**Background**

Laboratories measure how strongly a liquid absorbs ultraviolet, visible and near-infrared light in a spectrophotometer. A standard cell takes about 3.5 mL, more than many users can spare. They need a reusable small-volume cuvette with a lid. It must fit the same instruments and mask stray light itself.

**Goals**

- Give a valid reading from no more than 1 mL at every beam height, with the liquid surface 5 mm above the beam's centre.
- Keep light that has missed the sample from reaching the detector. Beams are up to 10 mm wide and 8 mm tall.
- Pass at least 75% of the light aimed at the sample's space when empty, from 200 to 2,500 nm.
- Catch a pipette tip 2 mm across that comes down up to 3.5 mm off centre, sideways or front to back, and lead it to the sample.
- Keep out dust and slow evaporation with a lid that goes on in any quarter turn. A gloved hand must lift it without lifting the empty cell. It need not seal against liquid.

**Constraints**

- Outside: the standard cell, 12.5 mm square and 45 mm high, for sprung holders with openings of 12.65 to 13 mm.
- Beam centres: 8.5, 15 or 20 mm above the holder's floor.
- Light path through the liquid: 10 mm, within 0.01 mm.
- Handling: a hard pinch of 70 N on either pair of sides, anywhere up to the rim.
- Contact with water, ethanol, acetone and dilute acids other than hydrofluoric, over years of rinsing and wiping, without leaks.
- Temperature: -20 °C (with no water inside) to 121 °C in an autoclave.
- Volume: 5,000 a year, in batches.
- Maker: an optical workshop with a small milling bench. Its grinding wheels cut flat faces in straight passes, and it has no moulding presses.

## Design

**How little liquid will do**

The highest beam sets the volume. Its centre is 20 mm above the holder's floor and the liquid must stand 5 mm higher, so I fill to 25 mm. With a floor 2.5 mm thick, that is a column 22.5 mm tall and 10 mm long in the beam's direction. One millilitre then allows a width of 1000 / (22.5 × 10) = 4.4 mm. I take 4 mm, which needs 0.90 mL. The lower beams need 0.44 and 0.70 mL.

A room 10 mm wide would need 2.25 mL. A 2 mm one would save half of my volume, but would also pass half the light and leave no space round a 2 mm pipette tip. The 2.5 mm floor stays 2 mm below the lowest beam's bottom edge, which is at 4.5 mm.

**Stopping the light that misses**

The beam can be 10 mm wide and the sample is 4 mm wide, so most of a wide beam misses it. Clear side walls would guide that light to the detector and flatten high readings. A painted slot on the windows would mask it, but would have to survive acetone and years of wiping. I make the walls themselves black all through. Each is 4.25 mm wide, which fills the rest of the 12.5 mm body, and the block under the channel is black too. The channel is then the only aperture at beam height, and there is no coating to wear.

**Holding 10 mm to a hundredth**

An error of 0.01 mm in path shifts a reading by 0.1%. I want the path to depend on one dimension that the shop can lap. So the two black walls and the base form a U, 10 mm thick, and a flat window closes it on each side. The lapped thickness of the U is the path. Its faces are held to 0.005 mm.

The U could be one block with a slot sawn in it, which would save two seams. But the slot would be 4 mm wide and 42.5 mm deep, and its faces could not be lapped. With separate pieces, each wall's channel face lies open to the lap before joining.

The windows get what remains: (12.5 - 10) / 2 = 1.25 mm each. They must pass 200 nm, which ordinary optical glass does not, so they are clear synthetic quartz glass of UV grade. At 200 nm each surface reflects about 4.7%, and four surfaces leave 0.953⁴ = 82%.

Adhesive in the seams would meet acetone, acid and the autoclave. I fuse the polished faces directly, at about 1,100 to 1,250 °C. That needs one glass throughout, or the body would cool with stress locked into its seams. The black pieces are therefore sintered black quartz glass.

**A mouth for a pipette**

A 4 mm slot is a poor target for a hand-held tip. Walls that slope outward at the top would widen it to 11.3 mm, but would leave fragile 0.6 mm lips and too much window unsupported for a hard pinch. So the channel runs straight up to the rim, and a loose funnel catches the tip.

The funnel is a block 15 mm square that rests on the rim, with a skirt loosely round it. Its round hole narrows at 30° from upright over 6 mm, from 3.4 + 2 × 6 × tan 30° = 10.3 mm to a throat of 3.4 mm. At 45° it would be only 3.5 mm deep, but drops and tips slide less readily on a flatter face. At 20° it would be 9.5 mm deep and stand taller on the cell.

The skirt lets the funnel sit 0.15 mm off centre. The throat then reaches 1.85 mm from the centre line, still inside the channel's 2 mm, so the tip meets no ledge. The funnel comes off before the lid goes on.

**A lid that must not grip**

The empty body weighs about 5.3 cm³ × 2.2 g/cm³ = 11.7 g, or 0.115 N. A stopper that grips harder than that would lift the cell with it. A flat plate would slide off. So the lid has a loose skirt and rests by its own 1.6 g, about 0.016 N.

The mouth is awkward: it is 4 mm by 10 mm. A plug that goes in at any quarter turn could be no more than 4 mm square, and could slide 3 mm towards a window and uncover the mouth. The outside of the body is square, so the lid is centred there. Its skirt is 12.8 mm square inside and 2 mm deep, with 0.15 mm a side in both directions, whichever way round it goes on. The funnel has the same skirt.

The flange is 15 mm square and 2.7 mm thick. It lands on the rim and is the stop. Fingers that touch the skirt don't clamp it to the cell: 5 N at its edge bends a side by about 5 × 2³ / (3 × 500 × 1.33) = 0.02 mm.

Lid and funnel are PTFE, which stands all the listed liquids and 121 °C. PTFE does not flow in a mould, and there is no press anyway, so the lid is milled from 6 mm sheet and the funnel from 10 mm. The outside is cut first. Soft jaws then hold it while seat and skirt, and the funnel's throat, are cut from one zero. A 1 mm cutter leaves corners of 0.5 mm radius inside the skirt, which the body's bevelled corners clear. The funnel is then turned over, and a 60° countersink opens its mouth.

**Making and joining**

At 5,000 a year in batches, diamond cutting, grinding and lapping suit the glass, and every glass piece is bounded by flat faces. The two walls are identical, and so are the two windows. Nothing is bought finished; the glass and PTFE come as stock.

1. Clean the pieces, set the base and walls round a 4 mm spacer and fuse them into the U.
2. Anneal it. With the spacer waxed in, lap and polish both faces to 10 mm, then remove the spacer and clean.
3. Wring on the rear window, then the front one.
4. Fuse and anneal the body.
5. Grind the black sides, foot and rim to size as one body, and bevel the outer edges 0.3 mm. Break the edges inside the mouth lightly by hand.
6. Check path, width, leaks and transmission, then try the lid and the funnel.

Grinding after fusing takes the steps between pieces out of the outside.

**Check against the brief**

- Sample volume: met, 0.90 mL at the highest beam.
- Masking: met in layout. The black reaches 6.25 mm from the centre line and the beam 5 mm. The opacity of the black glass is to be tested.
- Transmission of 75%: about 82% at 200 nm from reflection alone. Absorption in the glass, mainly towards 2,500 nm, is to be tested.
- Pipette tip: met with the funnel on. A 2 mm tip can be (10.3 - 2) / 2 - 0.15 = 4.0 mm off centre in any direction.
- Lid: met for any quarter turn and for lifting, 0.016 N against 0.115 N. Dust: met in layout, as the seat rests on the rim all round the mouth and the skirt hangs 2 mm below it. The lid's effect on evaporation is to be tested.
- Outside: met by the body, 12.5 mm square within 0.02 mm, and 45 mm high. The lid adds 2.7 mm above the rim. Its skirt is wider than the body and ends 43 mm above the holder's floor, so it clears any holder less deep than that. The tightest holder leaves at least 0.13 mm.
- Path: met as lapped, within 0.005 mm; checked again after fusing.
- Pinch of 70 N: met. Beside the channel only 4 mm of window is unsupported, and a 10 mm tall strip sees 70 × 4 / 12 = 23 N·mm over 2.6 mm³, or 9 MPa. At the rim a strip 6.3 mm tall sees the same 23 N·mm over 6.3 × 1.25² / 6 = 1.64 mm³, or 14 MPa. Quartz glass bears about 50 MPa in tension, 3.5 times as much. On the other pair of sides a black wall spans 10 mm between the windows, and at most 70 × 10 / 8 = 88 N·mm over 6.3 × 4.25² / 6 = 19 mm³ gives 5 MPa. A chip or deep scratch lowers the glass's strength, so a damaged cell is thrown away. With sloped walls the span at the mouth would grow to 11.3 mm, and 66 N·mm would give 40 MPa, which leaves no safe margin in glass. Glass that breaks there cuts the fingers, which is why the channel runs straight up to the rim.
- Liquids and leaks: the materials suit the list. Seams are to be pressure tested, and again after repeated rinsing, wiping and autoclaving, since their tightness over years is not yet proven.
- Temperature: met for the materials. From 20 to 121 °C the skirts of lid and funnel grow about 0.17 mm, away from the body. At -20 °C they shrink about 0.1 mm, which leaves 0.2 mm of their 0.3 mm play at nominal sizes. The cell is autoclaved with the lid off, so that steam reaches the channel.
- Shop: met, with no moulds and only straight grinding passes.
- Volume: 5,000 a year is about 100 a week. Whether the shop can keep that up isn't shown; furnace, lapping and milling times per batch must be worked out before release.

The loose lid is no seal, and will fall off if the cell is tipped.

design.py (build123d, millimetres) builds the pieces and their assembly, and ends with product, the parts list, where each made piece names the folder of its shop programs. Its other words: bodies: what moves as one, the first standing still; joins: how the copies of a body hold; joints: a tree, each at 0 in the pose drawn; after: joints that move first; loose: taken away before the rest moves; stops: copies that meet at the end of a range; order: each copy with the way it comes from, and how far; show: about six seconds of the product at work; yearly: how many are made in a year; spec: the ratings, loads, sizes and flows of such a product; turn: leaves its place by turning; tolerances: datums, sizes and fits that matter, by piece.

FILE: design.py
"""Semi-micro self-masking quartz cuvette, 10 mm path, with its PTFE lid and funnel."""
from math import radians, tan

from build123d import *


# Body: standard cuvette, for a sprung holder of 12.65 to 13
SIDE = 12.5
HEIGHT = 45
PATH = 10
CHANNEL = 4
FLOOR = 2.5
BEVEL = 0.3
WINDOW = (SIDE - PATH) / 2
WALL = (SIDE - CHANNEL) / 2

# Lid and funnel: square caps with the same loose skirt round the rim,
# which centres them on all four sides, whichever way round they go on
CAP = 15
CORNER_R = 1
EDGE_R = 0.4
SKIRT = 2
SKIRT_PLAY = 0.3
BORE = SIDE + SKIRT_PLAY
BORE_R = 0.5  # the body's bevelled corners clear it
FLANGE = 2.7  # the lid's thickness above the rim
FUNNEL_TOP = 6  # the funnel's height above the rim
FUNNEL_ANGLE = 30  # from upright
THROAT = 3.4  # stays inside the channel's width when the funnel sits off centre
FUNNEL_MOUTH = THROAT + 2 * FUNNEL_TOP * tan(radians(FUNNEL_ANGLE))

# Limits, plus or minus, and roughness Ra in microns
LAPPED_TOL = 0.005  # keeps the optical faces parallel within 3 minutes of arc
GROUND_TOL = 0.02
SKIRT_TOL = 0.05
POLISHED_RA = 0.01

# Lid and funnel lie top down on either side of the cell, where half a turn brings each right above it
LID_TURN = -22
LID_AT = Vector(1, tan(radians(LID_TURN / 2)), 0) * 18
FUNNEL_AT = LID_AT * -1


def make_window():
    """Clear plate, lying on its inner face with its foot on y = 0."""
    with BuildPart() as window:
        with BuildSketch():
            Rectangle(SIDE, HEIGHT, align=(Align.CENTER, Align.MIN))
        extrude(amount=WINDOW)
        outer_edges = window.edges().group_by(Axis.Z)[-1]
        corner_edges = window.edges().filter_by(Axis.Z)
        chamfer(outer_edges + corner_edges, BEVEL)
    return window.part


def make_side_wall():
    """Black bar, straight up to the rim, lying on its outer face with its foot on y = 0."""
    with BuildPart() as wall:
        with BuildSketch():
            Rectangle(PATH, HEIGHT, align=(Align.CENTER, Align.MIN))
        extrude(amount=WALL)
        chamfer(wall.edges().filter_by(Axis.X).group_by(Axis.Z)[0], BEVEL)
    return wall.part


def make_base():
    """Black block that spaces the walls and closes the channel."""
    with BuildPart() as base:
        with BuildSketch():
            Rectangle(CHANNEL, PATH)
        extrude(amount=FLOOR)
    return base.part


def cap_blank(top):
    """Square cap with its top on z = 0, skirt upward; the seat inside the skirt lies flat on the rim."""
    with BuildPart() as cap:
        with BuildSketch():
            RectangleRounded(CAP, CAP, CORNER_R)
        extrude(amount=top + SKIRT)
        fillet(cap.edges().group_by(Axis.Z)[0], EDGE_R)
        with BuildSketch(Plane.XY.offset(top)):
            RectangleRounded(BORE, BORE, BORE_R)
        extrude(amount=SKIRT, mode=Mode.SUBTRACT)
    return cap.part


def make_lid():
    """Plain cap that covers the mouth."""
    return cap_blank(FLANGE)


def make_funnel():
    """Taller cap with a round hole that narrows from its top to the seat."""
    with BuildPart() as funnel:
        add(cap_blank(FUNNEL_TOP))
        Cone(FUNNEL_MOUTH / 2, THROAT / 2, FUNNEL_TOP, align=(Align.CENTER, Align.CENTER, Align.MIN), mode=Mode.SUBTRACT)
    return funnel.part


if __name__ == "__main__":
    window, side_wall = make_window(), make_side_wall()
    assembly = Compound(children=[
        Location() * make_base(),  # Base-1
        *[Rot(Z=turn) * Pos(Y=SIDE / 2) * Rot(X=90) * side_wall for turn in (-90, 90)],  # Side wall
        *[Rot(Z=turn) * Pos(Y=-PATH / 2) * Rot(X=90) * window for turn in (0, 180)],  # Window
        Pos(LID_AT) * Rot(Z=LID_TURN) * make_lid(),  # Lid-1
        Pos(FUNNEL_AT) * Rot(Z=LID_TURN) * make_funnel(),  # Funnel-1
    ])

# Lid and funnel are loose: a hand turns each over on its way from the bench to above the cell, and lowers it straight onto the rim
DROP = 30
ABOVE = Vector(0, 0, HEIGHT + DROP)
FLIP_AXIS = Vector(0, -1, 0).rotate(Axis.Z, LID_TURN / 2)
SEATED = -DROP

# Handling: forces in N, travels in mm
LID_WEIGHT = 0.016
FUNNEL_WEIGHT = 0.026
CELL_WEIGHT = 0.115
PINCH = 70  # a hand's full pinch
PAD = 6.3  # height of window that shares a pinch at the rim
HOLDER_DRAG = 2  # the holder belongs to the instrument
HOLDER_DEPTH = 30
HOLDER_LEAD = 10
CARRY = 50

WALLS = ["Side wall-1", "Side wall-2"]
WINDOWS = ["Window-1", "Window-2"]
BLACK = ["Base-1", *WALLS]
OPTICAL = {"place": LAPPED_TOL, "ra": POLISHED_RA}
BY_FLANGE = {"grip": "Lid-1", "at": LID_AT + Vector(CAP / 2, 0, FLANGE / 2).rotate(Axis.Z, LID_TURN), "by": [], "source": "worked"}
BY_FUNNEL = {"grip": "Funnel-1", "at": FUNNEL_AT + Vector(-CAP / 2, 0, FUNNEL_TOP / 2).rotate(Axis.Z, LID_TURN), "by": [], "source": "worked"}
BY_WALLS = {"grip": "Side wall-1", "at": [SIDE / 2, 0, HEIGHT - PAD]}
IN_HOLDER = {"mate": "cuvette holder", "from": 0, "to": HOLDER_DEPTH, "by": ["friction of the holder's leaf spring"], "source": "estimated, usually 1 to 3 N"}

product = {
    "name": "Semi-micro self-masking quartz cuvette, 10 mm",
    "yearly": 5000,
    "pieces": {
        # Base and walls are sintered quartz glass, black throughout and not coated, the windows UV-grade synthetic
        "Base": {"folder": "base", "material": "quartz glass", "finish": "black"},
        "Side wall": {"folder": "side_wall", "material": "quartz glass", "finish": "black"},
        "Window": {"folder": "window", "material": "quartz glass", "finish": "clear"},
        "Lid": {"folder": "lid", "material": "PTFE", "finish": "white plastic"},
        "Funnel": {"folder": "funnel", "material": "PTFE", "finish": "white plastic"},
    },
    "bodies": {"cell": [*BLACK, *WINDOWS], "lid": ["Lid-1"], "funnel": ["Funnel-1"]},
    # The polished seams are wrung together and fused in a furnace, with no glue or bead
    "joins": [*[["Base-1", wall, "weld"] for wall in WALLS], *[[pane, black, "weld"] for pane in WINDOWS for black in BLACK]],
    # No pin or guide holds lid or funnel: each is free in the hand, drops straight on and rests on the rim, one at a time
    "joints": [{"name": cap, "type": "turn-slide", "on": "cell", "moves": cap, "loose": True,
                "at": (at + (0, 0, top) + ABOVE) / 2, "axis": Vector(0, 0, 1), "about": about,
                "range": {"slide": [SEATED, 0], "turn": [0, 180]}, "after": {f"{cap}.turn": 180}}
               for cap, at, top, about in (("lid", LID_AT, FLANGE, FLIP_AXIS), ("funnel", FUNNEL_AT, FUNNEL_TOP, FLIP_AXIS * -1))],
    "stops": [{"joint": "lid.slide", "at": SEATED, "between": ["Lid-1", "Window-1"]},
              {"joint": "funnel.slide", "at": SEATED, "between": ["Funnel-1", "Window-1"]}],
    # Base and walls are fused into a U round a spacer of the channel's width, and lapped to the path on it before the windows go on.
    # Sides, foot and rim are fused oversize, and then ground and bevelled as one body
    "order": [{"group": "core", "steps": [{"put": ["Base-1"]},
                                          {"put": ["Side wall-1"], "from": [1, 0, 0], "travel": 10},
                                          {"put": ["Side wall-2"], "from": [-1, 0, 0], "travel": 10}]},
              {"put": ["@core"]},
              {"put": ["Window-2"], "from": [0, 1, 0], "travel": 10},
              {"put": ["Window-1"], "from": [0, -1, 0], "travel": 10},
              {"put": ["Lid-1"], "from": [0, 0, 1], "travel": CARRY},
              {"put": ["Funnel-1"], "from": [0, 0, 1], "travel": CARRY}],
    "show": [{"move": {"funnel.turn": 180}, "seconds": 2.5}, {"move": {"funnel.slide": SEATED}, "seconds": 2},
             {"move": {"funnel.slide": 0}, "seconds": 2}, {"move": {"funnel.turn": 0}, "seconds": 2.5},
             {"move": {"lid.turn": 180}, "seconds": 2.5}, {"move": {"lid.slide": SEATED}, "seconds": 2}, {"move": {"lid.slide": SEATED}, "seconds": 1.5}],
    "tolerances": {
        "Side wall": {"general": "ISO 2768-f", "datums": [[-PATH / 2, HEIGHT / 2, WALL / 2], [0, HEIGHT / 2, WALL], [0, 0, WALL / 2]],
                      "features": [{"at": [PATH / 2, HEIGHT / 2, WALL / 2], **OPTICAL},
                                   {"at": [0, HEIGHT / 2, 0], "place": GROUND_TOL},
                                   {"at": [0, HEIGHT, WALL / 2], "place": GROUND_TOL}]},
        "Base": {"general": "ISO 2768-f", "datums": [[0, -PATH / 2, FLOOR / 2], [-CHANNEL / 2, 0, FLOOR / 2], [0, 0, 0]],
                 "features": [{"at": [0, PATH / 2, FLOOR / 2], **OPTICAL},
                              {"at": [CHANNEL / 2, 0, FLOOR / 2], **OPTICAL}]},
        "Window": {"general": "ISO 2768-f", "datums": [[0, HEIGHT / 2, 0], [-SIDE / 2, HEIGHT / 2, WINDOW / 2], [0, 0, WINDOW / 2]],
                   "features": [{"at": [0, HEIGHT / 2, WINDOW], **OPTICAL},
                                {"at": [SIDE / 2, HEIGHT / 2, WINDOW / 2], "place": GROUND_TOL},
                                {"at": [0, HEIGHT, WINDOW / 2], "place": GROUND_TOL}]},
        **{cap: {"general": "ISO 2768-f", "datums": [[0, SIDE / 3, top], [0, -BORE / 2, top + SKIRT / 2], [-BORE / 2, 0, top + SKIRT / 2]],
                 "features": [{"at": [0, BORE / 2, top + SKIRT / 2], "place": SKIRT_TOL},
                              {"at": [BORE / 2, 0, top + SKIRT / 2], "place": SKIRT_TOL}]}
           for cap, top in (("Lid", FLANGE), ("Funnel", FUNNEL_TOP))},
    },
    "spec": {
        "mates": [["Side wall-1", "cuvette"]],
        "wetted": [*BLACK, *WINDOWS, "Lid-1", "Funnel-1"],
        "meets": ["water", "ethanol", "acetone", "acid", "autoclave"],  # acids other than hydrofluoric
        "range_c": [-20, 121],  # no water may freeze in it
        "size": [None, None, HEIGHT],
        "grams": 16,
        "loads": [{"on": "Side wall-1", "newtons": PINCH, "way": [-1, 0, 0], "at": [SIDE / 2, 0, HEIGHT - PAD / 2]},
                  {"on": "Window-1", "newtons": PINCH, "way": [0, 1, 0], "at": [0, -SIDE / 2, HEIGHT - PAD / 2]}],
        # Turning lid and funnel over in the hand, filling, wiping and pouring out move no piece against another, and are left out
        "acts": [
            {"act": "lift the funnel off the bench", "mate": "bench", "from": 0, "to": CARRY, **BY_FUNNEL,
             "curve": [[0, FUNNEL_WEIGHT], [CARRY, FUNNEL_WEIGHT]]},
            {"act": "lower the funnel onto the rim", "joint": "funnel.slide", "from": 0, "to": SEATED, **BY_FUNNEL, "hold": "Side wall-1",
             "curve": [[0, -FUNNEL_WEIGHT], [SEATED, -FUNNEL_WEIGHT]]},
            {"act": "lift the funnel off the rim", "joint": "funnel.slide", "from": SEATED, "to": 0, **BY_FUNNEL, "hold": "Side wall-1",
             "curve": [[SEATED, FUNNEL_WEIGHT], [0, FUNNEL_WEIGHT]]},
            {"act": "lift the lid off the bench", "mate": "bench", "from": 0, "to": CARRY, **BY_FLANGE,
             "curve": [[0, LID_WEIGHT], [CARRY, LID_WEIGHT]]},
            {"act": "lower the lid onto the rim", "joint": "lid.slide", "from": 0, "to": SEATED, **BY_FLANGE, "hold": "Side wall-1",
             "curve": [[0, -LID_WEIGHT], [SEATED, -LID_WEIGHT]]},
            {"act": "lift", "mate": "bench", "from": 0, "to": CARRY, **BY_WALLS, "by": [], "source": "worked",
             "curve": [[0, CELL_WEIGHT], [CARRY, CELL_WEIGHT]]},
            {"act": "cuvette into holder", **IN_HOLDER, **BY_WALLS,
             "curve": [[0, -CELL_WEIGHT], [HOLDER_LEAD, HOLDER_DRAG - CELL_WEIGHT], [HOLDER_DEPTH, HOLDER_DRAG - CELL_WEIGHT]]},
            {"act": "cuvette out of holder", **IN_HOLDER, **BY_WALLS,
             "curve": [[0, HOLDER_DRAG + CELL_WEIGHT], [HOLDER_DEPTH - HOLDER_LEAD, HOLDER_DRAG + CELL_WEIGHT], [HOLDER_DEPTH, CELL_WEIGHT]]},
            {"act": "lift the lid off the rim", "joint": "lid.slide", "from": SEATED, "to": 0, **BY_FLANGE, "hold": "Side wall-1",
             "curve": [[SEATED, LID_WEIGHT], [0, LID_WEIGHT]]},
        ],
    },
}
